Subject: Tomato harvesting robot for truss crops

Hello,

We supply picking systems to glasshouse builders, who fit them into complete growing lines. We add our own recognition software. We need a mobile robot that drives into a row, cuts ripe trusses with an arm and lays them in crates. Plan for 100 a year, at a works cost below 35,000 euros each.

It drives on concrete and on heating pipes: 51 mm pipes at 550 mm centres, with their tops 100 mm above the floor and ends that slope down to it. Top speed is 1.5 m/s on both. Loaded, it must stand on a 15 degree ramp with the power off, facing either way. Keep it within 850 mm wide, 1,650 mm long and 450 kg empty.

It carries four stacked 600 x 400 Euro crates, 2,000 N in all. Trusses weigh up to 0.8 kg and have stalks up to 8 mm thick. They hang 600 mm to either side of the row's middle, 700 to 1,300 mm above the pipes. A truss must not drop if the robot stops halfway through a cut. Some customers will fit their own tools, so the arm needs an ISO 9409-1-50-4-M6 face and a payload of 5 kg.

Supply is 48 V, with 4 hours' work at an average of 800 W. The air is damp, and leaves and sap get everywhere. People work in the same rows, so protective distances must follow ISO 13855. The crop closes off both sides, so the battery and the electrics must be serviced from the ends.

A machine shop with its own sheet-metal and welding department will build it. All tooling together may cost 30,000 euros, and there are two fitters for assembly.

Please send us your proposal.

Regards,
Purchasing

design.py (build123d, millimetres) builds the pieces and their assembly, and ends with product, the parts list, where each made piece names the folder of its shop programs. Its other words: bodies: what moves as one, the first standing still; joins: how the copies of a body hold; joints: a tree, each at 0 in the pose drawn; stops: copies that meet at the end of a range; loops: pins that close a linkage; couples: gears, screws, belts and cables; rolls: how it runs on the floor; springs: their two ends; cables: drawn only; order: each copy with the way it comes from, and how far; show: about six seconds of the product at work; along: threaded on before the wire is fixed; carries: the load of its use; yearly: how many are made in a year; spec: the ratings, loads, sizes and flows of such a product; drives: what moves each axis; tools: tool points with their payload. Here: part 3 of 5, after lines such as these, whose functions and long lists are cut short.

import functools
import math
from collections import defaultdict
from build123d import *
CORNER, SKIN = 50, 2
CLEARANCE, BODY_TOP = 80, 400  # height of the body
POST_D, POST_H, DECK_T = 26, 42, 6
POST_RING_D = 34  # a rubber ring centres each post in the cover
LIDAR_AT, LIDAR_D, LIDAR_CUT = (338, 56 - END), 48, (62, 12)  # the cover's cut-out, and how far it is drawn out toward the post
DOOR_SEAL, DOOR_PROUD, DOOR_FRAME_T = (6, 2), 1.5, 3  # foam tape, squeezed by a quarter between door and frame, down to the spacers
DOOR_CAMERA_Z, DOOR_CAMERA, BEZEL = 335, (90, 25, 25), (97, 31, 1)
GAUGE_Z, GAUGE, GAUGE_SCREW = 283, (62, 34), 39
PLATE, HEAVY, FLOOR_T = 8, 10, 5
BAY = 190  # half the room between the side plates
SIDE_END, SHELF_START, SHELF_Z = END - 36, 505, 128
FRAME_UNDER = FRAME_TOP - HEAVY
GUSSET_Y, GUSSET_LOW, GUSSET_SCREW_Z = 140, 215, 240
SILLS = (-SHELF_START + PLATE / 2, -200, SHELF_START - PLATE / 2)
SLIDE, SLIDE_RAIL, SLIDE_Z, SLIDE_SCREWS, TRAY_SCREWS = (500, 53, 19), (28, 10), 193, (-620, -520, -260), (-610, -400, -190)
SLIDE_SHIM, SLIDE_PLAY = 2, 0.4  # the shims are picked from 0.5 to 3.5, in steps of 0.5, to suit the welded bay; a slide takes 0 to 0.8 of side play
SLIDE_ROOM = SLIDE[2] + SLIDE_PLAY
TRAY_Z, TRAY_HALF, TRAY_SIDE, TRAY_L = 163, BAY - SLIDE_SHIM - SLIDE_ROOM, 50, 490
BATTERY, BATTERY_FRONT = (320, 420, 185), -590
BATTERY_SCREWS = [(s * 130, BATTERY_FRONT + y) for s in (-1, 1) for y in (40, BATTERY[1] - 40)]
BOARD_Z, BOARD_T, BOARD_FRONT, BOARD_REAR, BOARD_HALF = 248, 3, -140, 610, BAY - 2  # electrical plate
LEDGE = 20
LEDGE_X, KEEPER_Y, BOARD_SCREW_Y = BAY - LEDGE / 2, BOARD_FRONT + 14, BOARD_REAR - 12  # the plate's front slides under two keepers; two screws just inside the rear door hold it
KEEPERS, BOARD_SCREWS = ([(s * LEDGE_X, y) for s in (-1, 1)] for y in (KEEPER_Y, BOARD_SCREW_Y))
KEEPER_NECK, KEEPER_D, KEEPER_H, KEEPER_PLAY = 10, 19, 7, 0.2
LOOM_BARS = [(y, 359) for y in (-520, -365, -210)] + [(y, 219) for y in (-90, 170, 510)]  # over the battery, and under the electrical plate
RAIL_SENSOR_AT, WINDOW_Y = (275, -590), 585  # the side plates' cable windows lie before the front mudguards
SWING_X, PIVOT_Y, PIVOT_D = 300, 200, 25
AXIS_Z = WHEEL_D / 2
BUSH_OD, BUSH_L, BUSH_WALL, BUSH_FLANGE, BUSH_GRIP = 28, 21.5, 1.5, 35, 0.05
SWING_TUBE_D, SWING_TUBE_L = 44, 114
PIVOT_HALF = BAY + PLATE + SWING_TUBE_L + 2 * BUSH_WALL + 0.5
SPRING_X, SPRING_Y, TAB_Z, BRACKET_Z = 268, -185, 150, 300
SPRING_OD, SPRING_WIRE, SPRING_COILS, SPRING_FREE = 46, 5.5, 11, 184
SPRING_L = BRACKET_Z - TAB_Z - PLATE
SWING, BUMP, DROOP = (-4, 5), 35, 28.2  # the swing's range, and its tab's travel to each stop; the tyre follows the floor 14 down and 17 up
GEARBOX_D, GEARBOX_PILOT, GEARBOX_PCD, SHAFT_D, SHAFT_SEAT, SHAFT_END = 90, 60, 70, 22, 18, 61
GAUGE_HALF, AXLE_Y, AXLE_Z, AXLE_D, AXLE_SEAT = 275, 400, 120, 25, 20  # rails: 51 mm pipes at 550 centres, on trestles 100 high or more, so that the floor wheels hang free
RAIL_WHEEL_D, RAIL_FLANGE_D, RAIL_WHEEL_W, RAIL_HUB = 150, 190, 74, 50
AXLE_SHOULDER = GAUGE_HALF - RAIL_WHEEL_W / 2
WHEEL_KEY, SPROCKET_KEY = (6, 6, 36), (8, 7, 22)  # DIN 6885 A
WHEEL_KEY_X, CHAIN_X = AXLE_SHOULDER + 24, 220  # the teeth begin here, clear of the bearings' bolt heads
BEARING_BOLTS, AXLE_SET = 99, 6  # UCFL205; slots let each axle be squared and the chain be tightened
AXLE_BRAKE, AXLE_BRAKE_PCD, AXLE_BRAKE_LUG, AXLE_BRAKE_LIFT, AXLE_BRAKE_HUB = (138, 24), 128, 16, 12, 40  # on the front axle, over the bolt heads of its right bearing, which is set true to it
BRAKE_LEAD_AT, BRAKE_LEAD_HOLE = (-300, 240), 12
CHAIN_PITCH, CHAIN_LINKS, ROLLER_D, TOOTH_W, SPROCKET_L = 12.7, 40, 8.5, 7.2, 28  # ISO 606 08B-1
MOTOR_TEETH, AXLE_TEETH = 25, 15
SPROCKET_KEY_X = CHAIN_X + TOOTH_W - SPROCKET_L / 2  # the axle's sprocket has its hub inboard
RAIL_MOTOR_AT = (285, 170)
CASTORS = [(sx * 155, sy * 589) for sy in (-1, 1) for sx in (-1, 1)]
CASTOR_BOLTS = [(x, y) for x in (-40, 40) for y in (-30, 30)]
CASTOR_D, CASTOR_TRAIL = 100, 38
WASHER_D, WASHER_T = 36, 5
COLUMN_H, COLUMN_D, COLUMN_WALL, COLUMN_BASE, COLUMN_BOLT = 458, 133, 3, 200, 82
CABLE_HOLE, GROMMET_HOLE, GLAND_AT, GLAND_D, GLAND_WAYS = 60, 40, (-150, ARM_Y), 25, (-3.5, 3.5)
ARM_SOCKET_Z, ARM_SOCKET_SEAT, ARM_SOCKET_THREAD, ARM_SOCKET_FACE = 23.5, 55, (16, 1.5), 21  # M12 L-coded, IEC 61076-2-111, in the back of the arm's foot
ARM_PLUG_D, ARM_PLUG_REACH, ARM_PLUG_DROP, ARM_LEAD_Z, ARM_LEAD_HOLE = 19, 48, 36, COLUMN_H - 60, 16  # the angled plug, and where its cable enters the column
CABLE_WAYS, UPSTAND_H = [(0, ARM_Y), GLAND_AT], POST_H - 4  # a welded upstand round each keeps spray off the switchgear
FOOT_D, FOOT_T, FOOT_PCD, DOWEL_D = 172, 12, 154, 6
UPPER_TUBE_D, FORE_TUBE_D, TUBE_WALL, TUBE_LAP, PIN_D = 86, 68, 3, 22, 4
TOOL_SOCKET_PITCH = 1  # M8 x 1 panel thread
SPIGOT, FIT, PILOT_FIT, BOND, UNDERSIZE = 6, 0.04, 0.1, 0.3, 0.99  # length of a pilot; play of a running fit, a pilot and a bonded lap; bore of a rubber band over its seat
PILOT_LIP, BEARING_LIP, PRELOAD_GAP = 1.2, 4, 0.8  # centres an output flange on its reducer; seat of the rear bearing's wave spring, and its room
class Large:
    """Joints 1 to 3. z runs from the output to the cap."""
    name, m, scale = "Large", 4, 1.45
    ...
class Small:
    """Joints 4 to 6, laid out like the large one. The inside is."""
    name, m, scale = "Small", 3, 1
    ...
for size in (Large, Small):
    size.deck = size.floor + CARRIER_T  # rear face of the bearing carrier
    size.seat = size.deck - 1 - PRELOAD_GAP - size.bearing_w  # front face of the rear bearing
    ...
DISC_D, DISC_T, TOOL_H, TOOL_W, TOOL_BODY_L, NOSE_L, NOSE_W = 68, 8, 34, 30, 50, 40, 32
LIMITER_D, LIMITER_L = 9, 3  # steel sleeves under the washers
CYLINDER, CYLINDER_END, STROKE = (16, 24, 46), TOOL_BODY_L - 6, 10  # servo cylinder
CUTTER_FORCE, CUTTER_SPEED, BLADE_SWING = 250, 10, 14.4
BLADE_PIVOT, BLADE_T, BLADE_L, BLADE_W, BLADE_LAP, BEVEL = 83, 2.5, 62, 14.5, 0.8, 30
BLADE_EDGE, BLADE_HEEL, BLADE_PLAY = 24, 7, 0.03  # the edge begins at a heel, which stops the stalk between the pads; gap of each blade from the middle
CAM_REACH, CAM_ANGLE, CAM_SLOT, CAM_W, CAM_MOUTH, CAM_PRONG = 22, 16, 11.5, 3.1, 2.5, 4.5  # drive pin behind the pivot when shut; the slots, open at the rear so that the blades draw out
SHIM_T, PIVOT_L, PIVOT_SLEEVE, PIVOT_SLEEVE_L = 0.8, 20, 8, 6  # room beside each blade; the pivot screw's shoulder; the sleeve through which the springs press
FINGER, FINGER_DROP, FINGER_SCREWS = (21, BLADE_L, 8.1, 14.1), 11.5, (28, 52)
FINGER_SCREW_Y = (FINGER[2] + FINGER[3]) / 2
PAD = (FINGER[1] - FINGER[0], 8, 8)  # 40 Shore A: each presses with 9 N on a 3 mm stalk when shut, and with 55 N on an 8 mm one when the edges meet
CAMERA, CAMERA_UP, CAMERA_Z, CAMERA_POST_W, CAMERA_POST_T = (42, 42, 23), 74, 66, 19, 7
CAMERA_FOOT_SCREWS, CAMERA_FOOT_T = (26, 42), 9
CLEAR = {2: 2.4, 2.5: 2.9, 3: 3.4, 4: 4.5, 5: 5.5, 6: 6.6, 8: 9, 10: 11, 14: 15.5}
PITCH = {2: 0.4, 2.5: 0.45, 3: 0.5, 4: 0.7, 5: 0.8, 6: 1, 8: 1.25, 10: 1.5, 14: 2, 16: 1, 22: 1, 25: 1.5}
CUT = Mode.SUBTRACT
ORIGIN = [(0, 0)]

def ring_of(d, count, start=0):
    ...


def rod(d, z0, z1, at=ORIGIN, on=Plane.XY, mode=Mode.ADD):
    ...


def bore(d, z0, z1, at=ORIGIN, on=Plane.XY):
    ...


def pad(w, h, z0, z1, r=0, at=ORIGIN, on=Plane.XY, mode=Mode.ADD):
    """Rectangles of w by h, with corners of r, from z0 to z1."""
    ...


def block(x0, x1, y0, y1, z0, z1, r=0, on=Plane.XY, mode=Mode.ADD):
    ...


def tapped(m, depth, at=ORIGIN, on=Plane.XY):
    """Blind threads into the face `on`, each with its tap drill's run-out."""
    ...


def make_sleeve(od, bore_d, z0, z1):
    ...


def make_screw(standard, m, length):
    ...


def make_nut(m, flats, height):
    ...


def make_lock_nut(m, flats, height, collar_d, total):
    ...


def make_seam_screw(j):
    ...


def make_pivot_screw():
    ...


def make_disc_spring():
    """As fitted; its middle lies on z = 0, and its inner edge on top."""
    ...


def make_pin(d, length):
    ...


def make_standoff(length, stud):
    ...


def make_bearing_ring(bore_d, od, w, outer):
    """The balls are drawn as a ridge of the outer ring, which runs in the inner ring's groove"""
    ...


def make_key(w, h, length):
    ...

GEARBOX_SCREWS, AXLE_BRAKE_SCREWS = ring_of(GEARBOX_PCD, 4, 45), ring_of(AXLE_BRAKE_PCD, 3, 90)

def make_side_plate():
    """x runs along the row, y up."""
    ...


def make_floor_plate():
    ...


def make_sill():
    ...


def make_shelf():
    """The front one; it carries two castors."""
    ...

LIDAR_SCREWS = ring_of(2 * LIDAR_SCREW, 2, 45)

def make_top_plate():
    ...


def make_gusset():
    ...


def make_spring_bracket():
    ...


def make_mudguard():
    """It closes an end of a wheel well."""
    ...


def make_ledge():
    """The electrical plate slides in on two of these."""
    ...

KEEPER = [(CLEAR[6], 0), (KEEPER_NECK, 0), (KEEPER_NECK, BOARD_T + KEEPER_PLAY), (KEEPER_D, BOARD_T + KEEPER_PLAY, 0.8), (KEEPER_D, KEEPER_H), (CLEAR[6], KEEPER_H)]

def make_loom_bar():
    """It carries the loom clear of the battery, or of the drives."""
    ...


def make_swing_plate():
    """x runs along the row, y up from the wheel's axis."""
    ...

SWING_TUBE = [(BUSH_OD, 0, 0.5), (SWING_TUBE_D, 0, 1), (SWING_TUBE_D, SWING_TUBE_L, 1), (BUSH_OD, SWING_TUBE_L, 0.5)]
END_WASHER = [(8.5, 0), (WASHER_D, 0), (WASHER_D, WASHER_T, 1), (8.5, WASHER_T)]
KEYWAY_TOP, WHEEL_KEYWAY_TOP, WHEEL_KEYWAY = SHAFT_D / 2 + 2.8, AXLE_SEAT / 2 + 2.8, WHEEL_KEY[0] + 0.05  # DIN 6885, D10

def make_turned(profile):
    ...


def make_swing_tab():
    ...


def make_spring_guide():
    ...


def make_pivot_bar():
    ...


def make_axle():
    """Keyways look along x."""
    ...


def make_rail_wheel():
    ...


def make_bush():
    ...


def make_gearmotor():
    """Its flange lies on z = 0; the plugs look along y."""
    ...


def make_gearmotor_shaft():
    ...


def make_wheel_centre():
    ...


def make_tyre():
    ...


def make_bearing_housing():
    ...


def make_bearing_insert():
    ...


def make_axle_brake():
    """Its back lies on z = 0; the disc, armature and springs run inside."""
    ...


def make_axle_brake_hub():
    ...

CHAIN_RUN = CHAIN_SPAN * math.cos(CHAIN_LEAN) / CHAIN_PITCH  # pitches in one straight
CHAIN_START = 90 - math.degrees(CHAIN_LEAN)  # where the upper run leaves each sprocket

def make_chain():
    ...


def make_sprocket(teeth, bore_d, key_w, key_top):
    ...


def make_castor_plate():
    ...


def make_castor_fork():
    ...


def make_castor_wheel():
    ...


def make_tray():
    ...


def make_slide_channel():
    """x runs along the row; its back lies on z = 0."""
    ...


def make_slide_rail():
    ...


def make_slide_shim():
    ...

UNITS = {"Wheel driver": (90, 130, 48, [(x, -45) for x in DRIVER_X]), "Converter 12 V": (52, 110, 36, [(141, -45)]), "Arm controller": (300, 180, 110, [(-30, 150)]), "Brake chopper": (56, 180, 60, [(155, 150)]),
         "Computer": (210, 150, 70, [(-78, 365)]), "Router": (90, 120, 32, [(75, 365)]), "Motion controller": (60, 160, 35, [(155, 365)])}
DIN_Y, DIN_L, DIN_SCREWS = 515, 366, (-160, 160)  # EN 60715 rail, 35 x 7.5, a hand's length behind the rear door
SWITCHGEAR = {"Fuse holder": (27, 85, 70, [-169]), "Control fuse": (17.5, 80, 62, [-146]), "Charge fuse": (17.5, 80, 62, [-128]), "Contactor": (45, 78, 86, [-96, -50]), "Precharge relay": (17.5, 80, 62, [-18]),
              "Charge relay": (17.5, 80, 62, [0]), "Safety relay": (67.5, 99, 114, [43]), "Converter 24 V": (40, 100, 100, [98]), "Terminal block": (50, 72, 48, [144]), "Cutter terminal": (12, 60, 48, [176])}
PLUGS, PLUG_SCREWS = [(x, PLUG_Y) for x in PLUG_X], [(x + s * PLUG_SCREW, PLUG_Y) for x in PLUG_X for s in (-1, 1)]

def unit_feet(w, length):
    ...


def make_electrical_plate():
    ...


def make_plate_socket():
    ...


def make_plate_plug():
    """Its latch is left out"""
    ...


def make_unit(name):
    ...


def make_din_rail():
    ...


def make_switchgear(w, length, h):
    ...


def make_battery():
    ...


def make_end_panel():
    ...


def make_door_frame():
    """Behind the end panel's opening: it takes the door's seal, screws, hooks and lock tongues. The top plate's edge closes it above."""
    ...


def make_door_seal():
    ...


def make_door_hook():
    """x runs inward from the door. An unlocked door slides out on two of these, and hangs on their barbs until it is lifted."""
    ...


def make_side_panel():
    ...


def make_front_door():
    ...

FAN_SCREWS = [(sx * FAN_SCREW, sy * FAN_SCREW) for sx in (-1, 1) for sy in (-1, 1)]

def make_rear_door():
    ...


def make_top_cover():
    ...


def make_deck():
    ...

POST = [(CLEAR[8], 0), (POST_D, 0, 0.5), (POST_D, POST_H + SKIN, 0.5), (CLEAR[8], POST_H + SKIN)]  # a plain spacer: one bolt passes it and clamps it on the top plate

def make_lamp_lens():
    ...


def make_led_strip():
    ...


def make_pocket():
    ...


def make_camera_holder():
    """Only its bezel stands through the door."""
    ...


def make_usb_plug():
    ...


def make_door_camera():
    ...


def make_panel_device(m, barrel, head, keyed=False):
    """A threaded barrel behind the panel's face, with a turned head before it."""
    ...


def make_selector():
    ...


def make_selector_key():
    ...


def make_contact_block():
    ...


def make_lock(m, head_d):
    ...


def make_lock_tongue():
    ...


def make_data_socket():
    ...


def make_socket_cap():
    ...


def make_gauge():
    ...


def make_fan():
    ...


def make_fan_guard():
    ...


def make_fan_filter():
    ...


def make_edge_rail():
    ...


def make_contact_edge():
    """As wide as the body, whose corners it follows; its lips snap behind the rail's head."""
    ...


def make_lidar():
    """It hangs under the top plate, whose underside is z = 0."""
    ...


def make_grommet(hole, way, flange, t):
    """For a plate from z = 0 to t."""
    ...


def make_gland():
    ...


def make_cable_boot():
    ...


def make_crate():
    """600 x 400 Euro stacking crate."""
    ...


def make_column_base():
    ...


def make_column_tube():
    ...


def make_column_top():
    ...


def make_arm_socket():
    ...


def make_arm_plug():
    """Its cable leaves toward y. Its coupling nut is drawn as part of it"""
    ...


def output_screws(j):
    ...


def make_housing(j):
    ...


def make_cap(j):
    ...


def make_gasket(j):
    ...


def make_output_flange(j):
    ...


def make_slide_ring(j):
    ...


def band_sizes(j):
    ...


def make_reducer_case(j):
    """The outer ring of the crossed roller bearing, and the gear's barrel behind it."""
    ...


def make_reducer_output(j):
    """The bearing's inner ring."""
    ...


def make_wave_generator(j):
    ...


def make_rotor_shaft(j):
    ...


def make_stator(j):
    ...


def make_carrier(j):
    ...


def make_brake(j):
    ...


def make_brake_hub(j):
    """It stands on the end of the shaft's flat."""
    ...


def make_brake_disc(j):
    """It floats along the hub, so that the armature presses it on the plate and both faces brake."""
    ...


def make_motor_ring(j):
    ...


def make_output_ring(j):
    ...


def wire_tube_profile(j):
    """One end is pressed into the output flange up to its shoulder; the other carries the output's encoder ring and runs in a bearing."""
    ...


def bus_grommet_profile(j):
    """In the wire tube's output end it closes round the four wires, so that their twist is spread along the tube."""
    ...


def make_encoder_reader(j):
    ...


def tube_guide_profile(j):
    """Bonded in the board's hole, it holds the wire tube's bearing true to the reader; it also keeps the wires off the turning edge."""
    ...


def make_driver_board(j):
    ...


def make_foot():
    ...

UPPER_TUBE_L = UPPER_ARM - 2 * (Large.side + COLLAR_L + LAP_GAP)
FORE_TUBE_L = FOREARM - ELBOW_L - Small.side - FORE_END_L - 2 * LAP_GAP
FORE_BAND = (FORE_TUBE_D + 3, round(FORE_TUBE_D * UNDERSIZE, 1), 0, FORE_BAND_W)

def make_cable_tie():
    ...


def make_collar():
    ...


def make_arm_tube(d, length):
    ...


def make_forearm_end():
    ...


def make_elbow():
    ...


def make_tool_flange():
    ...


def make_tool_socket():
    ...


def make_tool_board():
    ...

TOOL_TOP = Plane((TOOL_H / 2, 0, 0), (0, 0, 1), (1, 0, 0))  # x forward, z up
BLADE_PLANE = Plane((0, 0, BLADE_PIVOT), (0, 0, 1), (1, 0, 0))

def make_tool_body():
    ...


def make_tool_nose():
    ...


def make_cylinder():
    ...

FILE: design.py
def make_cylinder_rod():
    pin = BLADE_PIVOT - CAM_REACH
    with BuildPart() as plunger:
        rod(6, CYLINDER_END - 30, CYLINDER_END)
        pad(12, 8, CYLINDER_END, pin + 4)
        block(-BLADE_T - 0.2, BLADE_T + 0.2, -5, 5, CYLINDER_END + 1.5, pin + 4, mode=CUT)
        bore(3, -7, 7, [(-CAM_REACH, 0)], BLADE_PLANE)
    return plunger.part


CAM = Location((-CAM_REACH, 0), CAM_ANGLE)  # x runs along a blade's slot, from where the pin lies when shut


def blade_outline(stock=0):
    """x runs forward from the pivot; the edge lies along x and the blade's back toward y. Stock stays on the slot's flanks."""
    half = CAM_W / 2 + CAM_PRONG
    tail = [tuple((CAM * Pos(x, y)).position)[:2] for x, y in ((2 * CAM_SLOT, half), (-CAM_MOUTH, half), (-CAM_MOUTH, -half), (CAM_SLOT, -half))]
    with BuildSketch() as outline:
        Polygon((0, -BLADE_HEEL), (BLADE_EDGE, -BLADE_HEEL), (BLADE_EDGE, -BLADE_LAP), (BLADE_L, -BLADE_LAP), (BLADE_L, BLADE_W - 5), (BLADE_L - 5, BLADE_W), (0, BLADE_W), *tail, align=None)
        fillet(outline.vertices().sort_by(Axis.X)[:2], 2)
        with Locations(CAM):
            SlotCenterToCenter(2 * CAM_SLOT, CAM_W - 2 * stock, mode=CUT)
    return outline.sketch


def make_blade(stock=0):
    run = BLADE_T / math.tan(math.radians(BEVEL))
    with BuildPart() as blade:
        extrude(blade_outline(stock), BLADE_T, dir=(0, 0, 1))
        with BuildSketch(Plane.YZ.offset(BLADE_EDGE)):
            Polygon((-BLADE_LAP, 0), (run - BLADE_LAP, BLADE_T), (-BLADE_LAP, BLADE_T), align=None)
        extrude(amount=BLADE_L, mode=CUT)
        bore(PIN_D + 0.05, 0, BLADE_T)
        bore(CLEAR[3], 0, BLADE_T, [(x, FINGER_SCREW_Y) for x in FINGER_SCREWS])
    return blade.part


def make_finger(top):
    """It hangs under a blade, from `top` down; its middle line is y = 0."""
    x0, x1, y0, y1 = FINGER
    with BuildPart() as finger:
        block(x0, x1, (y0 - y1) / 2, (y1 - y0) / 2, -FINGER_DROP, top, 1)
        tapped(3, 6.3, [(x, 0) for x in FINGER_SCREWS], Plane.XY.offset(top))
    return finger.part


def make_pad():
    with BuildPart() as rubber:
        pad(*PAD[:2], 0, PAD[2], 1.5)
    return rubber.part


CAMERA_SCREWS = [(CAMERA_UP, -5), (CAMERA_UP, 5)]


def make_camera_post():
    with BuildPart() as post:
        with BuildSketch(Plane.XZ):
            top, back = TOOL_H / 2, CAMERA_Z - CAMERA_POST_T
            Polygon((top, 20), (top + CAMERA_FOOT_T, 20), (top + CAMERA_FOOT_T, back - 10), (top + CAMERA_FOOT_T + 10, back), (CAMERA_UP + 12, back), (CAMERA_UP + 12, CAMERA_Z), (top + 0.5, CAMERA_Z), (top + 0.5, TOOL_BODY_L), (top, TOOL_BODY_L), align=None)
        extrude(amount=CAMERA_POST_W / 2, both=True)
        bore(CLEAR[3], 0, CAMERA_FOOT_T, [(z, 0) for z in CAMERA_FOOT_SCREWS], TOOL_TOP)
        bore(CLEAR[3], CAMERA_Z - CAMERA_POST_T, CAMERA_Z, CAMERA_SCREWS)
    return post.part


def make_camera():
    w, h, deep = CAMERA
    with BuildPart() as camera:
        pad(w, h, CAMERA_Z, CAMERA_Z + deep - 1, 6, [(CAMERA_UP, 0)])
        bore(3, CAMERA_Z, CAMERA_Z + 6, CAMERA_SCREWS)
    return camera.part


def make_camera_glass():
    w, h, deep = CAMERA
    with BuildPart() as glass:
        pad(w - 1, h - 1, CAMERA_Z + deep - 1, CAMERA_Z + deep, 5.5, [(CAMERA_UP, 0)])
        bore(8, CAMERA_Z + deep - 0.5, CAMERA_Z + deep, [(CAMERA_UP, -9), (CAMERA_UP, 9)])
    return glass.part


def make_camera_plug():
    with BuildPart() as plug:
        block(CAMERA_UP - 10, CAMERA_UP + 10, -CAMERA[1] / 2 - 17, -CAMERA[1] / 2, CAMERA_Z + 4, CAMERA_Z + 13, 2)
    return plug.part


# ================================================================ list of pieces: how to build each, and what the shop is told
PIECES = {}
BLUE, ORANGE, BLACK, ANODISED = "#0b55a0 paint", "#e8722a paint", "#17181b plastic", "black"
STEEL, ALU, STAINLESS, CAST = "mild steel S235", "aluminium 6061-T6", "stainless steel 304", "aluminium A356"


def made(name, material, finish, make, *sizes, **more):
    PIECES[name] = (functools.partial(make, *sizes), {"folder": name.lower().replace(" ", "_"), "material": material, "finish": finish, **more})


def bought(name, sold_as, material, finish, grams, make, *sizes, **more):
    PIECES[name] = (functools.partial(make, *sizes), {"bought": sold_as, "material": material, "finish": finish, "grams": grams, **more})


def standard(name, sold_as, make, *sizes, **more):
    PIECES[name] = (functools.partial(make, *sizes), {"bought": sold_as, **more})
    return name


def threads(m, z0, z1, at=ORIGIN, male=False, on=Plane.XY, pitch=None):
    return [{"male": male, "d": m, "pitch": pitch or PITCH[m], "from": list(on.from_local_coords((x, y, z0))), "to": list(on.from_local_coords((x, y, z1)))} for x, y in at]


def screw(kind, m, length):
    code = {"Cap screw": "ISO4762", "Button screw": "ISO7380", "Hex screw": "ISO4017", "Set screw": "ISO4026", "Tapping screw": "TAPPING"}[kind]
    size = f"{'' if code == 'TAPPING' else 'M'}{m}x{length}"
    return standard(f"{kind} {size}", f"{code} {size}", make_screw, code, m, length, finish="stainless steel" if kind == "Button screw" or kind == "Hex screw" and Small.m < m < 14 else "blackened steel")


for name, make in (("Floor plate", make_floor_plate), ("Side plate", make_side_plate), ("Sill", make_sill), ("Shelf", make_shelf), ("Top plate", make_top_plate), ("Gusset", make_gusset),
                   ("Spring bracket", make_spring_bracket), ("Mudguard", make_mudguard), ("Ledge", make_ledge), ("Loom bar", make_loom_bar), ("Swing plate", make_swing_plate), ("Swing tab", make_swing_tab)):
    made(name, STEEL, "#20262e paint", make)
made("Swing tube", STEEL, "#20262e paint", make_turned, SWING_TUBE)
made("Pivot bar", "steel C45", "zinc steel", make_pivot_bar)
made("Spring guide", "steel C45", "zinc steel", make_spring_guide)
made("Wheel spring", "spring steel", "blackened steel", make_sleeve, SPRING_OD, SPRING_OD - 2 * SPRING_WIRE, 0, SPRING_L)
made("End washer", "steel C45", "zinc steel", make_turned, END_WASHER)
made("Rail axle", "steel C45", "zinc steel", make_axle)
made("Rail wheel", "steel C45", "zinc steel", make_rail_wheel)
made("Battery tray", "galvanised steel DX51D", "zinc steel", make_tray)
made("Slide shim", "galvanised steel DX51D", "zinc steel", make_slide_shim)
made("Electrical plate", "galvanised steel DX51D", "zinc steel", make_electrical_plate)
made("Plate keeper", "steel C45", "zinc steel", make_turned, KEEPER)
for name, make in (("End panel", make_end_panel), ("Side panel", make_side_panel), ("Front door", make_front_door), ("Rear door", make_rear_door), ("Door frame", make_door_frame), ("Door hook", make_door_hook)):
    made(name, "steel DC01", BLUE, make)

made("Pocket handle", "PA12", "#0a4585 paint", make_pocket)
made("Camera holder", "PA12", BLACK, make_camera_holder)
made("Lamp lens", "resin", "#19f070 plastic", make_lamp_lens)
made("Top cover", STAINLESS, "stainless steel", make_top_cover)
made("Upstand", STAINLESS, "stainless steel", make_sleeve, CABLE_HOLE + 2 * SKIN, CABLE_HOLE, 0, UPSTAND_H)
made("Deck", "aluminium 5052-H32", "aluminium", make_deck)
made("Deck post", "stainless steel 303", "stainless steel", make_turned, POST)
made("Column base", STEEL, "#20262e paint", make_column_base)
made("Column tube", STEEL, "#20262e paint", make_column_tube)
made("Column top", STEEL, "#20262e paint", make_column_top)

GEARMOTOR = "servo gear motor 48 V 400 W with encoder and 4 N m brake 24 V 20 W, planetary gearbox 90, 25 to 1"
bought("Gearmotor", GEARMOTOR, "steel", "black paint", 6150, make_gearmotor, threads=threads(6, 0, -14, GEARBOX_SCREWS))
bought("Gearmotor shaft", GEARMOTOR, "steel", "bright steel", 300, make_gearmotor_shaft, threads=threads(8, SHAFT_END, SHAFT_END - 19))
DRIVE_WHEEL = "polyurethane drive wheel 250 x 50, bore 22 with keyway, 900 kg"
bought("Wheel centre", DRIVE_WHEEL, "cast iron", "grey paint", 6200, make_wheel_centre)
bought("Tyre", DRIVE_WHEEL, "polyurethane", "#b0482c plastic", 650, make_tyre)
CASTOR = "medium-duty swivel castor with 100 mm polyurethane wheel, 128 high, 150 kg"
bought("Castor plate", CASTOR, "zinc steel", "zinc steel", 295, make_castor_plate)
bought("Castor fork", CASTOR, "zinc steel", "zinc steel", 304, make_castor_fork)
bought("Castor wheel", CASTOR, "polyurethane", "grey plastic", 198, make_castor_wheel)
UCFL = "two-bolt flange bearing UCFL205 with grub screw"
bought("Axle bearing housing", UCFL, "cast iron", "green paint", 535, make_bearing_housing)
bought("Axle bearing inner ring", UCFL, "bearing steel 100Cr6", "bright steel", 86, make_bearing_insert, threads=threads(6, 16.8, 12.5, [(0, 31)], on=Plane.YZ))
bought("Pivot bush", "flanged composite bush 25 x 28 x 21.5, flange 35", "steel with PTFE lining", "bronze", 24, make_bush)
bought("Motor sprocket", "finish-bored hub sprocket 08B, 25 teeth, bore 22 with keyway", "steel", "steel", 600, make_sprocket, MOTOR_TEETH, SHAFT_D, 6, KEYWAY_TOP, threads=threads(6, 22.5, KEYWAY_TOP, [(0, 18)], on=Plane.YZ))
bought("Axle sprocket", "finish-bored hub sprocket 08B, 15 teeth, bore 25 with keyway", "steel", "steel", 290, make_sprocket, AXLE_TEETH, AXLE_D, 8, 15.8, threads=threads(6, 22.5, 15.8, [(0, 18)], on=Plane.YZ))
bought("Chain", "roller chain 08B of 40 links, with connecting link", "steel", "grey steel", 356, make_chain)
BRAKE = "flat enclosed spring-applied brake 30 N m, 24 V 20 W, 138 x 24, floating disc, hub bore 25 with keyway"  # 400 N at the rail
bought("Axle brake", BRAKE, "steel", "zinc steel", 2000, make_axle_brake)
bought("Axle brake hub", BRAKE, "steel", "blackened steel", 125, make_axle_brake_hub)
bought("Brake spacer", "steel spacer sleeve 5.3 x 12 x 12", "steel", "zinc steel", 8.5, make_sleeve, 12, 5.3, 0, AXLE_BRAKE_LIFT)
bought("Plate grommet", "EPDM beaded sleeve grommet 12 x 5 for an 8 mm plate", "rubber", "black rubber", 1.6, make_grommet, BRAKE_LEAD_HOLE, 5, 14, PLATE)
bought("Wheel key", "parallel key DIN 6885 A 6 x 6 x 36", "steel", "steel", 10, make_key, *WHEEL_KEY)
bought("Sprocket key", "parallel key DIN 6885 A 8 x 7 x 22", "steel", "steel", 9, make_key, *SPROCKET_KEY)
standard("Lock nut M14", "ISO7040 M14", make_lock_nut, 14, 21, 12.8, 19.7, 17)
standard("Washer M14", "ISO7089 M14", make_sleeve, 28, 15, 0, 2.5)
bought("Post ring", "EPDM sealing ring 25 x 35 x 2.5", "rubber", "black rubber", 1.4, make_sleeve, POST_RING_D + 1, POST_D - 1, 0, 2.5)  # squeezed by a fifth between post and cover
SLIDES = "telescopic slide 53 x 19 x 500, full extension, locks in and out, 120 kg a pair, with M5 nuts"  # drawn locked in, as solid bars
bought("Slide channel", SLIDES, "zinc steel", "zinc steel", 1100, make_slide_channel, threads=threads(5, 0, SLIDE[2] - SLIDE_RAIL[1] - 0.1, [(y, 0) for y in SLIDE_SCREWS]))
bought("Slide rail", SLIDES, "zinc steel", "zinc steel", 450, make_slide_rail, threads=threads(5, SLIDE_ROOM, SLIDE_ROOM - SLIDE_RAIL[1], [(y, 0) for y in TRAY_SCREWS]))
bought("Deck washer", "large washer ISO 7093 M8, 24 x 2", "stainless steel", "stainless steel", 6, make_sleeve, 24, 8.4, 0, 2)
bought("Battery", "LiFePO4 battery pack 48 V 80 Ah 100 A with fuse, thermistor and protection board on CAN", "steel case", "black paint", 42000, make_battery,
       threads=threads(6, 0, 12, [(x, y - BATTERY_FRONT) for x, y in BATTERY_SCREWS]))
for name, sold_as, grams in (("Wheel driver", "servo driver 48 V 15 A, 40 A peak, 24 V logic supply, two-channel safe torque off, brake output 2 A, brake release input, encoder output, CAN", 550),
                             ("Arm controller", "collaborative robot arm controller 48 V DC 1000 W, arm output fused 16 A, 24 V logic supply, safe stop and standstill, safely limited speed, force and zones, brake release input, CAN", 6500),
                             ("Brake chopper", "brake chopper 48 V, cuts in at 61 V, 50 A, with 1.2 ohm resistor 100 W, 2 kJ", 750), ("Converter 12 V", "chassis-mount DC converter 48 V to 12 V 60 W", 300),
                             ("Computer", "fanless industrial computer 24 V 60 W", 2600), ("Router", "industrial wireless router 12 V 6 W", 350), ("Motion controller", "vehicle motion controller 24 V 5 W, CAN", 300)):
    bought(name, sold_as, "aluminium", "dark grey paint", grams, make_unit, name)
for name, sold_as, grams in (("Fuse holder", "DIN rail fuse holder with fuse 63 A 80 V DC", 160), ("Control fuse", "DIN rail fuse holder with fuse 10 A 80 V DC", 70),
                             ("Contactor", "DC contactor 80 A with mirror contact, coil 24 V with suppressor", 420), ("Precharge relay", "force-guided DC relay 80 V 8 A with 10 ohm 25 W precharge resistor, coil 24 V", 110),
                             ("Safety relay", "configurable two-channel safety relay 24 V, 20 safe inputs, 12 safe outputs, speed monitor for three encoders", 520),
                             ("Charge fuse", "DIN rail fuse holder with fuse 32 A 80 V DC", 70), ("Charge relay", "DC relay 40 A, 2 poles, coil 12 V from the charger's pilot", 130),
                             ("Cutter terminal", "DIN rail terminals, 4 poles, with fuse 2 A", 40),
                             ("Converter 24 V", "DIN rail DC converter 48 V to 24 V 240 W", 600), ("Terminal block", "DIN rail distribution block 125 A, with four 25 A fuses and a return bar", 180)):
    bought(name, sold_as, "PA6 V0", "light grey plastic", grams, make_switchgear, *SWITCHGEAR[name][:3])
bought("Plate socket", "keyed modular panel socket 60 x 24, with 60 V power contacts to 100 A, signal, Ethernet, USB and coaxial modules", "PA6 V0", "light grey plastic", 70, make_plate_socket)
bought("Plate plug", "keyed latching modular plug 68 x 32, side entry, 60 V, contacts to 100 A", "PA6 V0", "dark grey plastic", 110, make_plate_plug)
bought("DIN rail", "DIN rail 35 x 7.5, 366 long", "zinc steel", "zinc steel", 110, make_din_rail)
for name, sold_as, finish, grams, m, barrel, head in (
        ("Stop button", "emergency stop button 22 mm, 40 mm head, twist release", "#d8283c plastic", 45, 22, 22, [(29, 0), (29, 12), (24, 12), (24, 20), (40, 20), (40, 29, 2), (26, 33), (0, 34)]),
        ("Start button", "metal push button 22 mm with ring lamp 24 V, momentary", "#2a2ad8 plastic", 30, 22, 34, [(25, 0), (25, 2.5, 1), (17, 2.5), (17, 1.5), (14, 1.5), (14, 2.5), (0, 2.5)]),
        ("Release button", "metal push button 22 mm, 24 V 3 A, momentary", "stainless steel", 30, 22, 34, [(25, 0), (25, 2.5, 1), (14, 2.5), (14, 1.5), (0, 1.5)]),
        ("Antenna", "puck antenna 2.4 and 5 GHz, M16 stud, with lead", BLACK, 60, 16, 15, [(50, 0), (50, 10, 1), (40, 16), (0, 16)]),
        ("Sonar", "ultrasonic sensor M16, 12 V, 0.03 to 2 m", BLACK, 20, 16, 28, [(19, 0), (19, 2.5, 0.8), (0, 2.5)]),
        ("Isolator", "battery isolator switch 22 mm, 100 A, 60 V", "red plastic", 150, 22, 45, [(44, 0), (44, 6, 1), (30, 6), (28, 19, 2), (0, 19)]),
        ("Charge socket", "charging socket 22 mm, 2 poles and pilot, 32 A, with cap and a two-channel switch that the plug opens", BLACK, 45, 22, 30, [(30, 0), (30, 3), (26, 3), (26, 14, 1), (0, 14)])):
    bought(name, sold_as, "PA6 V0", finish, grams, make_panel_device, m, barrel, head, name in ("Isolator", "Charge socket"), threads=threads(m, 0, -min(barrel, 22), male=True))
KEY_SWITCH = "key selector switch 22 mm, 2 positions, with key"
bought("Selector", KEY_SWITCH, "PA6 V0", BLACK, 35, make_selector, threads=threads(22, 0, -22, male=True))
bought("Selector key", KEY_SWITCH, "brass", "nickel", 8, make_selector_key)
bought("Contact block", "contact block with ring nut for 22 mm operators, 2 contacts", "PA6 V0", "dark grey plastic", 40, make_contact_block, threads=threads(22, 0, -22))
bought("Panel nut M22", "panel nut M22 x 1", "brass", "nickel", 7, make_nut, 22, 27, 4, threads=threads(22, 0, 4))
bought("Panel nut M16", "panel nut M16 x 1", "brass", "nickel", 4, make_nut, 16, 20, 4, threads=threads(16, 0, 4))
bought("Door latch", "quarter-turn latch 22 mm, triangular key", "zinc", "chrome", 50, make_lock, 22, 27, threads=threads(22, 0, -18, male=True) + threads(6, -21.8, -8))
bought("Door lock", "cam lock 16 x 18", "zinc", "chrome", 28, make_lock, 16, 19, threads=threads(16, 0, -18, male=True) + threads(6, -21.8, -8))
bought("Lock tongue", "cranked lock tongue 36, for an 8 mm square", "zinc steel", "zinc steel", 30, make_lock_tongue)
bought("Data socket", "RJ45 panel socket, D flange", "zinc", "nickel", 30, make_data_socket)
bought("Data socket cap", "dust cap for a D flange socket", "TPE", BLACK, 5, make_socket_cap)
bought("Battery gauge", "battery gauge display 48 V", "ABS", BLACK, 35, make_gauge, threads=threads(3, -SKIN, -SKIN - 7, ring_of(2 * GAUGE_SCREW, 2)))
bought("Door camera", "stereo depth camera 90 x 25 x 25, USB 5 V", "aluminium", "#25282c paint", 72, make_door_camera, threads=threads(3, -DOOR_CAMERA[2], 6 - DOOR_CAMERA[2], ring_of(45, 2)))
bought("USB plug", "moulded USB-C plug of the camera's lead", "PVC", BLACK, 4, make_usb_plug)
bought("Fan", "cooling fan 120 mm, 24 V 4 W, with tapped corners", "PBT", BLACK, 160, make_fan, threads=threads(4, 0, -25, FAN_SCREWS))  # like the buttons and lidars, one piece with its moving part
bought("Fan guard", "wire finger guard 120 mm", "steel", "chrome", 30, make_fan_guard)
bought("Fan filter", "louvred fan filter 120 mm with mat, IP54", "ABS", BLACK, 55, make_fan_filter)
bought("Door seal", "self-adhesive closed-cell foam tape 6 x 2", "foam", "black rubber", 3, make_door_seal)
bought("Door spacer", "self-adhesive nylon washer 5.3 x 12 x 1.5", "PA6", BLACK, 0.2, make_sleeve, 12, 5.3, -DOOR_PROUD, 0)
bought("Edge rail", "aluminium mounting rail 20 x 6 x 620 for a safety bumper", "aluminium", "aluminium", 190, make_edge_rail)
bought("Contact edge", "safety bumper 770 x 30 x 60, trips at 10 mm and gives 40 mm more, 2 NC", "rubber EPDM", "black rubber", 650, make_contact_edge)
bought("Lidar", "compact safety-rated 2D lidar 60 x 60 x 86, 270 degrees, 25 m, protective field 5 m in switched sets, two safe outputs, 24 V 4 W", "aluminium", "black paint", 250, make_lidar)
bought("LED strip", "flexible green LED strip 12 V 1 W, polyurethane coated, self-adhesive", "polyurethane", "white plastic", 4, make_led_strip)
bought("Cover grommet", "EPDM open grommet 40 x 32 for a 2 mm sheet", "rubber", "black rubber", 7, make_grommet, GROMMET_HOLE, 32, 48, SKIN)
bought("Column grommet", "EPDM grommet 16 x 10 for a 3 mm wall", "rubber", "black rubber", 2, make_grommet, ARM_LEAD_HOLE, 10, 21, COLUMN_WALL)
bought("Cable gland", "split cable gland M25 x 1.5 with a two-hole insert, cables 4 to 4.5 mm", "PA6", BLACK, 18, make_gland, threads=threads(GLAND_D, 0, -12, male=True))
bought("Gland nut", "gland lock nut M25 x 1.5", "brass", "nickel", 8, make_nut, GLAND_D, 30, 3.5, threads=threads(GLAND_D, 0, 3.5))
bought("Arm socket", "M12 L-coded panel socket, 4 poles 63 V 16 A, thread M16 x 1.5, with 1.5 mm2 leads", "brass", "nickel", 22, make_arm_socket,
       threads=threads(ARM_SOCKET_THREAD[0], 0, -10, male=True, pitch=ARM_SOCKET_THREAD[1]) + threads(12, 14, 4, male=True, pitch=1))
bought("Arm plug", "M12 L-coded angled plug, 4 poles 63 V 16 A, moulded on a 9 mm hybrid cable", "polyurethane", BLACK, 30, make_arm_plug, threads=threads(12, 6, 14, pitch=1))
bought("Crate", "Euro stacking crate 600 x 400 x 135, perforated", "PP", "#111319 plastic", 1200, make_crate, prop=True)

for j in (Large, Small):
    n, g = j.name, j.grams
    made(f"{n} housing", CAST, ORANGE, make_housing, j)
    made(f"{n} output flange", ALU, ANODISED, make_output_flange, j)
    made(f"{n} rotor shaft", "steel C45", "steel", make_rotor_shaft, j)
    made(f"{n} carrier", ALU, "aluminium", make_carrier, j)
    made(f"{n} wire tube", STAINLESS, "stainless steel", make_turned, wire_tube_profile(j))
    made(f"{n} tube guide", "phenolic laminate", "brown plastic", make_turned, tube_guide_profile(j))
    made(f"{n} driver board", "FR4", "green", make_driver_board, j)
    made(f"{n} cap", "ABS", "#14171d plastic", make_cap, j)
    made(f"{n} cap gasket", "foam", "black rubber", make_gasket, j)
    made(f"{n} sliding ring", "acetal (POM)", BLACK, make_slide_ring, j, flexible=True)
    made(f"{n} seam band", "rubber NBR", "black rubber", make_sleeve, *band_sizes(j))
    bought(f"{n} reducer case", j.gear, "alloy steel", "grey steel", g["case"], make_reducer_case, j)
    bought(f"{n} reducer output", j.gear, "bearing steel", "bright steel", g["output"], make_reducer_output, j, threads=threads(j.m, j.gear_face, j.gear_face + 8, output_screws(j)))
    bought(f"{n} wave generator", j.gear, "alloy steel", "bright steel", g["input"], make_wave_generator, j, threads=threads(j.input_m, j.input_end, j.input_end - 6, ring_of(j.input_pcd, 4, 45)))
    bought(f"{n} stator", j.motor, "laminated steel and copper", "copper", g["stator"], make_stator, j)
    bought(f"{n} rotor", j.motor, "steel ring with neodymium magnets", "nickel", g["rotor"], make_sleeve, j.gap_d - 1.2, j.rotor_bore, *j.stack)
    brake = f"hollow spring-applied brake {j.brake_nm} N m, 24 V, bore {j.stub}, {j.brake_d} x {j.brake_l}"
    bought(f"{n} brake", brake, "steel", "zinc steel", g["brake"], make_brake, j)
    bought(f"{n} brake hub", brake, "steel", "blackened steel", g["hub"], make_brake_hub, j)
    bought(f"{n} brake disc", brake, "steel", "grey steel", g["disc"], make_brake_disc, j)
    bought(f"{n} motor encoder ring", f"magnetic encoder ring {j.ring_d}, bore {j.stub}, incremental", "steel", "dark grey steel", g["ring"], make_motor_ring, j)
    bought(f"{n} output encoder ring", f"magnetic encoder ring {j.ring_d}, bore {j.journal}, absolute 18 bit", "steel", "dark grey steel", g["ring"], make_output_ring, j)
    bought(f"{n} bus grommet", f"split silicone wire grommet for a {j.tube_bore} mm bore", "rubber", "black rubber", round(0.005 * j.tube_bore ** 2, 1), make_turned, bus_grommet_profile(j))
    bought(f"{n} encoder reader", f"two-track magnetic encoder reader for {j.ring_d} mm rings, 3.3 V", "FR4", BLACK, 2, make_encoder_reader, j)
    for ring in ("inner", "outer"):
        standard(f"{n} bearing {ring} ring", f"BEARING {j.bearing}", make_bearing_ring, j.stub, j.bearing_od, j.bearing_w, ring == "outer")
    spring = (j.bearing_od - 0.4, j.bearing_od - BEARING_LIP, 0, PRELOAD_GAP)  # drawn as the room that it fills
    bought(f"{n} bearing spring", f"wave spring washer for bearing {j.bearing}, {spring[0]:g} x {spring[1]} x 0.25, free height 1.8, {j.bearing_od + 3} N at {PRELOAD_GAP}", "spring steel", "blackened steel", round(0.012 * j.bearing_od, 1), make_sleeve, *spring)
    for ring in ("inner", "outer"):
        bought(f"{n} tube bearing {ring} ring", f"ball bearing {j.tube_bearing}-ZZ, {j.journal} x {j.tube_bearing_od} x {j.tube_bearing_w}", "bearing steel", "bright steel", g[ring],
               make_bearing_ring, j.journal, j.tube_bearing_od, j.tube_bearing_w, ring == "outer")
    for name, length, stud in ((f"{n} cap post", j.post_l, 10), (f"{n} board spacer", j.spacer_l, 4)):
        bought(name, f"male-female hexagon standoff M3 x {length} + {stud}, 5.5 across flats, brass", "brass", "nickel", round(0.21 * length, 1), make_standoff, length, stud,
               threads=threads(3, 0, -stud, male=True) + threads(3, length, length - 7))
bought("Seam screw", "hexagon screw M4 x 12 with captive washer 8 x 0.8, ISO 10644, stainless A2-70, black", "stainless steel", "blackened steel", 2.2, make_seam_screw, Large,
       threads=threads(Large.m, 0, Large.seam_washer - Large.seam_screw, male=True))
made("Foot", ALU, ANODISED, make_foot)
made("Collar", ALU, ANODISED, make_collar)
made("Upper arm tube", "aluminium 6063-T6", ORANGE, make_arm_tube, UPPER_TUBE_D, UPPER_TUBE_L)
made("Elbow", CAST, ORANGE, make_elbow)
made("Forearm tube", "aluminium 6063-T6", ORANGE, make_arm_tube, FORE_TUBE_D, FORE_TUBE_L)
made("Forearm end", ALU, ORANGE, make_forearm_end)
made("Forearm band", "rubber NBR", "black rubber", make_sleeve, *FORE_BAND)
bought("Cable tie", "double-loop cable tie 3.6 x 300, clear nylon", "PA6", "#eda57c plastic", 1.3, make_cable_tie, flexible=True)
made("Tool flange", ALU, ANODISED, make_tool_flange)
made("Tool board", "FR4", "green", make_tool_board)
standard("Tube pin", "ISO2338 4x8", make_pin, PIN_D, 8, finish=ORANGE)
bought("Tool board spacer", "spacer sleeve 3.2 x 6 x 3, nylon", "PA6", "white plastic", 0.1, make_sleeve, 6, 3.2, 0, 3)
bought("Tool socket", "M8 sensor socket, 4 poles, 30 V, panel thread M8 x 1, with lead and screw cap", "brass", "black nickel", 8, make_tool_socket, threads=threads(8, 0, -10, male=True, pitch=TOOL_SOCKET_PITCH))
made("Tool body", "PA12", "#e6e6e2 plastic", make_tool_body)
standard("Washer M6", "ISO7089 M6", make_sleeve, 12, 6.4, 0, 1.6, finish="stainless steel")
standard("Tool dowel", "ISO2338 6x12", make_pin, DOWEL_D, 12)
standard("Foot dowel", "ISO2338 6x18", make_pin, DOWEL_D, 18)
bought("Cable boot", "strain relief sleeve for a 4 mm cable and a 6 mm hole", "TPE", "white plastic", 0.3, make_cable_boot)
bought("Limiter sleeve", "steel spacer sleeve 6.4 x 9 x 3", "steel", "zinc steel", 1, make_sleeve, LIMITER_D, 6.4, 0, LIMITER_L)
made("Tool nose", "PA12", "#c47a2c plastic", make_tool_nose)
made("Camera post", "PA12", "#e2d8c8 plastic", make_camera_post)
made("Blade", "stainless steel 420", "dark grey steel", make_blade)
made("Upper finger", ALU, "aluminium", make_finger, BLADE_PLAY)
made("Lower finger", ALU, "aluminium", make_finger, -BLADE_T - BLADE_PLAY)
made("Finger pad", "rubber NBR", "#7a3a22 rubber", make_pad)
# With friction 0.12 at pin and pivot each blade has 5.8 N m as the edges meet: 240 N at the heel and 94 at the tip, where an 8 mm stalk takes 18 to cut and 55 in the pads.
SERVO = f"micro linear servo actuator 24 V, {CUTTER_FORCE} N, stroke {STROKE}, {CUTTER_SPEED} mm/s, self-locking, fork end"
bought("Cutter actuator", SERVO, "aluminium", "black paint", 40, make_cylinder)
bought("Cutter rod", SERVO, "stainless steel", "bright steel", 9, make_cylinder_rod)
bought("Pivot screw", "shoulder screw 4 x 20, M3, stainless", "stainless steel", "stainless steel", 3, make_pivot_screw, threads=threads(3, -PIVOT_L, -PIVOT_L - 7, male=True))
standard("Lock nut M3", "ISO10511 M3", make_lock_nut, 3, 5.5, 2.4, 5.2, 4)
bought("Pivot sleeve", "sintered bronze bush 4 x 8 x 6", "sintered bronze", "bronze", 1.5, make_sleeve, PIVOT_SLEEVE - FIT, PIN_D + 0.02, 0, PIVOT_SLEEVE_L)
bought("Disc spring", "disc spring DIN 2093 B, 8 x 4.2 x 0.3, stainless, free height 0.55, 95 N at 0.4", "stainless spring steel", "stainless steel", 0.09, make_disc_spring)
bought("Drive pin", "hardened dowel pin 3 m6 x 12, steel, ISO 8734", "hardened steel, 60 HRC", "ground steel", 0.67, make_pin, 3, 12)
WRIST_CAMERA = "stereo depth camera 42 x 42 x 23, USB 5 V, with screw-lock plug"
bought("Wrist camera", WRIST_CAMERA, "aluminium", "aluminium", 52, make_camera, threads=threads(3, CAMERA_Z, CAMERA_Z + 6, CAMERA_SCREWS))
bought("Wrist camera glass", WRIST_CAMERA, "glass", "#0c0e16 plastic", 4, make_camera_glass)
bought("Wrist camera plug", WRIST_CAMERA, "PVC", BLACK, 5, make_camera_plug)

# ================================================================ putting it together
PLACES, BODIES = defaultdict(list), defaultdict(list, frame=[])
ORDER, JOINS, JOINTS, DRIVES, COUPLES, STOPS, SPRINGS, CABLES = ([] for _ in range(8))
HOME, FLIP, HALF_TURN = Location(), Rot(180, 0, 0), Rot(0, 0, 180)
X, Y, Z = Vector(1, 0, 0), Vector(0, 1, 0), Vector(0, 0, 1)


def spot(frame, *point):
    return (frame * Pos(*point)).position


def aim(frame, *way):
    return (spot(frame, *(way or (0, 0, 1))) - frame.position).normalized()


def listed(v):
    return [round(c, 7) for c in v]


def spread(frame, points, z=0, turn=HOME):
    return [frame * Pos(x, y, z) * turn for x, y in points]


def put(name, body, *places):
    """Sets copies of a piece on a body, and gives their names."""
    names = [f"{name}-{len(PLACES[name]) + k + 1}" for k in range(len(places))]
    PLACES[name] += places
    BODIES[body] += names
    return names


def step(steps, names, way=None, travel=200, **more):
    steps.append({"put": names, **({"from": listed(way), "travel": travel} if way is not None else {}), **more})
    return names[0]


def fit(steps, name, body, places, way=None, travel=200, **more):
    names = put(name, body, *places)
    step(steps, names, way, travel, **more)
    return names if len(names) > 1 else names[0]


def fasten(steps, name, body, places, travel=80):
    return fit(steps, name, body, places, aim(places[0]), travel)


def fasten_from_aside(steps, name, body, frame, points, z, lift):
    """A circle of screws under something wider: each comes in from the side, then goes down its hole."""
    for x, y in points:
        fit(steps, name, body, [frame * Pos(x, y, z)], path=[listed(aim(frame) * lift), listed(aim(frame, x, y, 0) * 150)])


def group(name, steps):
    ORDER.append({"group": name, "steps": steps})
    return ["@" + name]


def join(how, a, *others):
    JOINS.extend([a, b, how] for b in others)


def hinge(name, on, moves, frame, **more):
    JOINTS.append({"name": name, "type": "hinge", "on": on, "moves": moves, "at": listed(frame.position), "axis": listed(aim(frame)), **more})


def outward(s, x, y, z):
    """On the left (-1) or right side: z points out of the robot and y up."""
    return Plane((s * x, y, z), (0, s, 0), (s, 0, 0)).location


def end_washer(steps, body, frame, length=20):
    washer = fit(steps, "End washer", body, [frame], aim(frame), 60)
    fasten(steps, screw("Cap screw", 8, length), body, [frame * Pos(0, 0, WASHER_T)])
    return washer


# Every screw of the running gear, the arm and the cutter that goes into metal is set with medium threadlocker.
MAIN = []
ALONG, ACROSS = Plane.YZ.location, Plane.XZ.location
SIDES, ENDS = (("left", -1), ("right", 1)), (HOME, HALF_TURN)


def build_frame():
    """Fillet welds, MIG."""
    floor = fit(MAIN, "Floor plate", "frame", [Pos(0, 0, CLEARANCE)])
    sills = fit(MAIN, "Sill", "frame", [Pos(0, y, 0) * ACROSS for y in SILLS], Z)
    shelves = fit(MAIN, "Shelf", "frame", [e * Pos(0, 0, SHELF_Z) for e in ENDS], Z)
    join("weld", floor, *sills)
    join("weld", shelves[0], sills[0])
    join("weld", shelves[1], sills[2])
    uprights, sides = [], []
    for k, (_, s) in enumerate(SIDES):
        side = fit(MAIN, "Side plate", "frame", [Pos(s * (BAY + PLATE / 2) - PLATE / 2, 0, 0) * ALONG], Z, 400)
        gussets = fit(MAIN, "Gusset", "frame", [Pos(0, y, 0) * ENDS[1 - k] * ACROSS for y in (-GUSSET_Y, GUSSET_Y)], X * s)
        bracket = fit(MAIN, "Spring bracket", "frame", [Pos(s * SPRING_X, SPRING_Y, BRACKET_Z) * ENDS[1 - k]], X * s)
        ledge = fit(MAIN, "Ledge", "frame", [Pos(s * LEDGE_X, 0, BOARD_Z - BOARD_T - LEDGE / 2) * Rot(0, 0, 90)], Z)
        guards = fit(MAIN, "Mudguard", "frame", [Pos(0, t * (SHELF_START + 5), 0) * ENDS[1 - k] * ACROSS for t in (-1, 1)], X * s)
        join("weld", side, floor, *shelves, *gussets, bracket, ledge, *guards)
        join("weld", bracket, gussets[0])
        for shelf, guard in zip(shelves, guards):
            join("weld", shelf, guard)
        uprights += [side, *gussets, *guards]
        sides.append(side)
    for bar in fit(MAIN, "Loom bar", "frame", [Pos(0, y, z) for y, z in LOOM_BARS], Y, 1300):
        join("weld", bar, *sides)
    join("weld", fit(MAIN, "Top plate", "frame", [Pos(0, 0, FRAME_UNDER)], Z), *uprights)


def build_castors():
    for k, (x, y) in enumerate(CASTORS, 1):
        top, fork, wheel = Pos(x, y, SHELF_Z) * Rot(0, 0, 90), f"castor {k} fork", f"castor {k} wheel"
        hub = top * Pos(-CASTOR_TRAIL, 0, CASTOR_D / 2 - SHELF_Z) * Rot(90, 0, 0)
        step(MAIN, put("Castor plate", "frame", Pos(x, y, SHELF_Z)) + put("Castor fork", fork, top) + put("Castor wheel", wheel, hub), -Z)
        fasten(MAIN, screw("Hex screw", 8, 12), "frame", spread(Pos(x, y, SHELF_Z - 3), CASTOR_BOLTS, 0, FLIP), 14)
        hinge(f"castor {k} swivel", "frame", fork, top)
        hinge(wheel, fork, wheel, hub)


def gearmotor(fixed, turning, frame, turn=HOME):
    return put("Gearmotor", fixed, frame) + put("Gearmotor shaft", turning, frame * turn)


def build_rail_gear():
    lean = math.degrees(math.atan2(AXLE_Z - RAIL_MOTOR_AT[1], AXLE_Y - RAIL_MOTOR_AT[0]))
    motor_turn = Rot(0, 0, lean + CHAIN_START)
    axle_turn = lean + CHAIN_START - (math.ceil(CHAIN_RUN) - CHAIN_RUN) * 360 / AXLE_TEETH
    drive = outward(1, BAY, *RAIL_MOTOR_AT)
    motor = gearmotor("frame", "rail motor", drive, motor_turn)
    step(MAIN, motor, path=[[-90, 0, 0], [0, 0, 105], [0, 600, 0]])
    fasten(MAIN, screw("Cap screw", 6, 20), "frame", spread(drive, GEARBOX_SCREWS, PLATE))
    for body, t in (("front axle", -1), ("rear axle", 1)):
        axle_at = outward(1, 0, t * AXLE_Y, AXLE_Z) * Rot(0, 0, axle_turn)
        ends = {1: axle_at, -1: axle_at * FLIP}
        for s in (-1, 1):
            seat = outward(s, BAY, t * AXLE_Y, AXLE_Z) * FLIP
            unit = put("Axle bearing housing", "frame", seat) + put("Axle bearing inner ring", body, outward(-s, -BAY, t * AXLE_Y, AXLE_Z) * Rot(0, 0, 90))
            step(MAIN, unit, path=[[-3 * s, 0, 0], [0, 0, 100], [0, t * 450, 0]] if t < 0 else [[-25 * s, 0, 0], [0, 25, 142], [0, 450, 0]])
            fasten(MAIN, "Washer M14", "frame", spread(seat, ring_of(BEARING_BOLTS, 2), -PLATE, FLIP))
            fasten(MAIN, screw("Hex screw", 14, 45), "frame", spread(seat, ring_of(BEARING_BOLTS, 2), -PLATE - 2.5, FLIP))
            fit(MAIN, "Lock nut M14", "frame", spread(seat, ring_of(BEARING_BOLTS, 2), 14), path=[[-25 * s, 0, 0], [0, 0, 100], [0, t * 450, 0]] if t < 0 else [[-25 * s, 0, 0], [0, 25, 142], [0, 450, 0]])
        axle = fit(MAIN, "Rail axle", body, [axle_at], X, 700)
        fasten(MAIN, screw("Set screw", 6, 6), body, [Pos(s * (BAY - 31), t * AXLE_Y, AXLE_Z + AXLE_D / 2 + 6) for s in (-1, 1)], 20)
        join("press", axle, fit(MAIN, "Sprocket key", body, [axle_at * Plane((AXLE_D / 2 - 4, 0, SPROCKET_KEY_X), (0, 0, 1), (1, 0, 0)).location], aim(axle_at, 1, 0, 0), 20))
        if t < 0:
            wall = outward(1, BAY + PLATE, -AXLE_Y, AXLE_Z)
            fit(MAIN, "Brake spacer", "frame", spread(wall, AXLE_BRAKE_SCREWS), X)
            brake = put("Axle brake", "frame", wall * Pos(0, 0, AXLE_BRAKE_LIFT)) + put("Axle brake hub", body, axle_at * Pos(0, 0, SPROCKET_KEY_X))
            step(MAIN, brake, X)
            fasten(MAIN, screw("Cap screw", 5, 35), "frame", spread(wall, AXLE_BRAKE_SCREWS, AXLE_BRAKE_LIFT + AXLE_BRAKE_LUG))
            join("glue", axle, brake[1])  # the key drives the hub; a releasable retaining compound holds it in place
            for _, s in SIDES:
                fit(MAIN, "Plate grommet", "frame", [outward(s, BAY, *BRAKE_LEAD_AT)], X * s)
        else:
            wheels = []
            for name, on, seat, key_top in (("Axle sprocket", body, axle_at * Pos(0, 0, CHAIN_X + TOOTH_W) * FLIP, AXLE_D / 2 + 3), ("Motor sprocket", "rail motor", drive * motor_turn * Pos(0, 0, CHAIN_X - BAY), SHAFT_D / 2 + 2.5)):
                wheels.append(fit(MAIN, name, on, [seat], X))
                fasten(MAIN, screw("Set screw", 6, 8), on, [seat * Plane((key_top + 8, 0, 18), (0, 0, 1), (1, 0, 0)).location], 20)
            chain = fit(MAIN, "Chain", "frame", [drive * Pos(0, 0, CHAIN_X - BAY + TOOTH_W / 2) * Rot(0, 0, lean)], in_place="wound")
            COUPLES.append({"follows": body, "drive": "rail motor", "between": wheels[::-1], "belt": chain})
        for s, end in ends.items():
            key = fit(MAIN, "Wheel key", body, [end * Plane((AXLE_SEAT / 2 - 3.5, 0, WHEEL_KEY_X), (0, 0, 1), (1, 0, 0)).location], aim(axle_at, 1, 0, 0), 20)
            join("press", axle, key)
            fit(MAIN, "Rail wheel", body, [end * Pos(0, 0, AXLE_SHOULDER)], X * s)
            end_washer(MAIN, body, end * Pos(0, 0, AXLE_SHOULDER + RAIL_HUB))
        hinge(body, "frame", body, axle_at, **({"holds_by": brake} if t < 0 else {}))
    hinge("rail motor", "frame", "rail motor", drive)
    DRIVES.append({"joint": "rail motor", "by": motor, "rated": 30, "peak": 104, "speed": 720, "brake": True})

def build_floor_drives():
    fit(MAIN, "Pivot bar", "frame", [outward(1, 0, PIVOT_Y, AXIS_Z)], X, 700)
    for k, (side, s) in enumerate(SIDES):
        swing, wheel, steps = f"{side} swing", f"{side} wheel", []
        flange, eye = outward(s, SWING_X, 0, AXIS_Z), outward(s, BAY + PLATE + BUSH_WALL, PIVOT_Y, AXIS_Z)
        seat = Pos(s * SPRING_X, SPRING_Y, TAB_Z) * ENDS[1 - k]
        plate = fit(steps, "Swing plate", swing, [Pos(s * (SWING_X + HEAVY / 2) - HEAVY / 2, 0, AXIS_Z) * ALONG])
        tube = fit(steps, "Swing tube", swing, [eye], -X * s)
        tab = fit(steps, "Swing tab", swing, [seat], -X * s)
        join("weld", plate, tube, tab)
        for end in (eye * FLIP, eye * Pos(0, 0, SWING_TUBE_L)):
            join("press", tube, fasten(steps, "Pivot bush", swing, [end]))
        motor = gearmotor(swing, wheel, flange)
        step(steps, motor, -X * s)
        fasten(steps, screw("Cap screw", 6, 20), swing, spread(flange, GEARBOX_SCREWS, HEAVY))
        step(steps, put("Wheel centre", wheel, flange * Pos(0, 0, SHAFT_SEAT)) + put("Tyre", wheel, flange * Pos(0, 0, SHAFT_SEAT)), X * s)
        end_washer(steps, wheel, flange * Pos(0, 0, SHAFT_END + 1))
        spring = fit(steps, "Wheel spring", "frame", [seat * Pos(0, 0, PLATE)], Z)
        guide = fit(steps, "Spring guide", "frame", [seat * Pos(0, 0, -DROOP)], Z)
        washer = end_washer(steps, "frame", seat * Pos(0, 0, -DROOP) * FLIP)
        step(MAIN, group(swing, steps), X * s, 400)
        fasten(MAIN, screw("Cap screw", 10, 25), "frame", [Pos(s * SPRING_X, SPRING_Y, BRACKET_Z + PLATE)], 120)
        end_washer(MAIN, "frame", outward(s, PIVOT_HALF, PIVOT_Y, AXIS_Z))
        hinge(swing, "frame", swing, outward(-1, -s * (BAY + SWING_TUBE_L / 2), PIVOT_Y, AXIS_Z), range=list(SWING))  # it hangs right down when the rails lift the robot
        hinge(wheel, swing, wheel, outward(-1, -s * (SWING_X + 45), 0, AXIS_Z))
        STOPS.extend([{"joint": swing, "at": SWING[0], "between": [tab, washer]}, {"joint": swing, "at": SWING[1], "between": [tab, guide]}])
        SPRINGS.append({"copy": spring, "from": ["frame", [s * SPRING_X, SPRING_Y, BRACKET_Z]], "to": [swing, [s * SPRING_X, SPRING_Y, TAB_Z + PLATE]]})
        DRIVES.append({"joint": wheel, "by": motor, "rated": 30, "peak": 104, "speed": 720, "brake": True})


def build_electrics():
    steps, top = [], Pos(0, 0, BOARD_Z)
    fit(steps, "Electrical plate", "frame", [HOME])
    inlets = fit(steps, "Plate socket", "frame", spread(HOME, PLUGS), Z)
    fasten(steps, screw("Cap screw", 4, 6), "frame", spread(top, PLUG_SCREWS, 2))
    for name, (w, length, _, places) in UNITS.items():
        fit(steps, name, "frame", spread(top, places), Z)
        fasten(steps, screw("Cap screw", 4, 6), "frame", [p for unit in spread(top, places) for p in spread(unit, unit_feet(w, length), 2)])
    rail = fit(steps, "DIN rail", "frame", [top * Pos(0, DIN_Y)], Z)
    fasten(steps, screw("Button screw", 4, 6), "frame", spread(top, [(x, DIN_Y) for x in DIN_SCREWS], 1))
    for name, (*_, xs) in SWITCHGEAR.items():
        for x in xs:
            join("snap", rail, fit(steps, name, "frame", [top * Pos(x, DIN_Y)], Z))
    fasten(MAIN, "Plate keeper", "frame", spread(top, KEEPERS, -BOARD_T), 60)
    fasten(MAIN, screw("Cap screw", 6, 16), "frame", spread(top, KEEPERS, KEEPER_H - BOARD_T))
    step(MAIN, group("electrics", steps), Y, 900)  # with the rear door off, four plugs drawn and two screws out, it comes out the same way
    fasten(MAIN, screw("Hex screw", 6, 12), "frame", spread(top, BOARD_SCREWS))  # a ratchet spanner reaches them from the door
    for inlet, plug in zip(inlets, fit(MAIN, "Plate plug", "frame", spread(HOME, PLUGS), path=[[0, 0, -22], [0, 200, 0]])):
        join("press", inlet, plug)
    steps = []
    fit(steps, "Battery tray", "frame", [Pos(0, 0, TRAY_Z)])
    for _, s in SIDES:
        wall = Plane((s * (BAY - SLIDE_SHIM), 0, SLIDE_Z), Y, -X * s).location
        step(steps, put("Slide channel", "frame", wall) + put("Slide rail", "frame", wall), X * s)
        fasten(steps, screw("Button screw", 5, 10), "frame", spread(wall, [(y, 0) for y in TRAY_SCREWS], SLIDE_ROOM + SKIN))
        fit(steps, "Slide shim", "frame", [wall * Pos(0, 0, -SLIDE_SHIM)], X * s)
    fit(steps, "Battery", "frame", [Pos(0, BATTERY_FRONT, TRAY_Z + SKIN)], Z)
    fasten(steps, screw("Button screw", 6, 12), "frame", spread(HOME, BATTERY_SCREWS, TRAY_Z, FLIP))
    step(MAIN, group("battery", steps), -Y, 600)
    for _, s in SIDES:
        fasten(MAIN, screw("Button screw", 5, 16), "frame", [outward(s, BAY + PLATE, y, SLIDE_Z) for y in SLIDE_SCREWS])
    for end in ENDS:
        lidar, sensor = end * Pos(*LIDAR_AT, FRAME_UNDER), end * Pos(*RAIL_SENSOR_AT, SHELF_Z) * FLIP
        fit(MAIN, "Lidar", "frame", [lidar], path=[[0, 0, -60], listed(aim(end, 1, 0, 0) * 150)])
        fasten(MAIN, screw("Button screw", 4, 12), "frame", spread(lidar, LIDAR_SCREWS, -4, FLIP), 60)
        panel_device(MAIN, "Sonar", sensor, "Panel nut M16", HEAVY)


def panel_device(steps, name, frame, nut, t=SKIN):
    fasten(steps, name, "frame", [frame])
    fit(steps, nut, "frame", [frame * Pos(0, 0, -t) * (HOME if nut == "Contact block" else FLIP)], -aim(frame), 60)
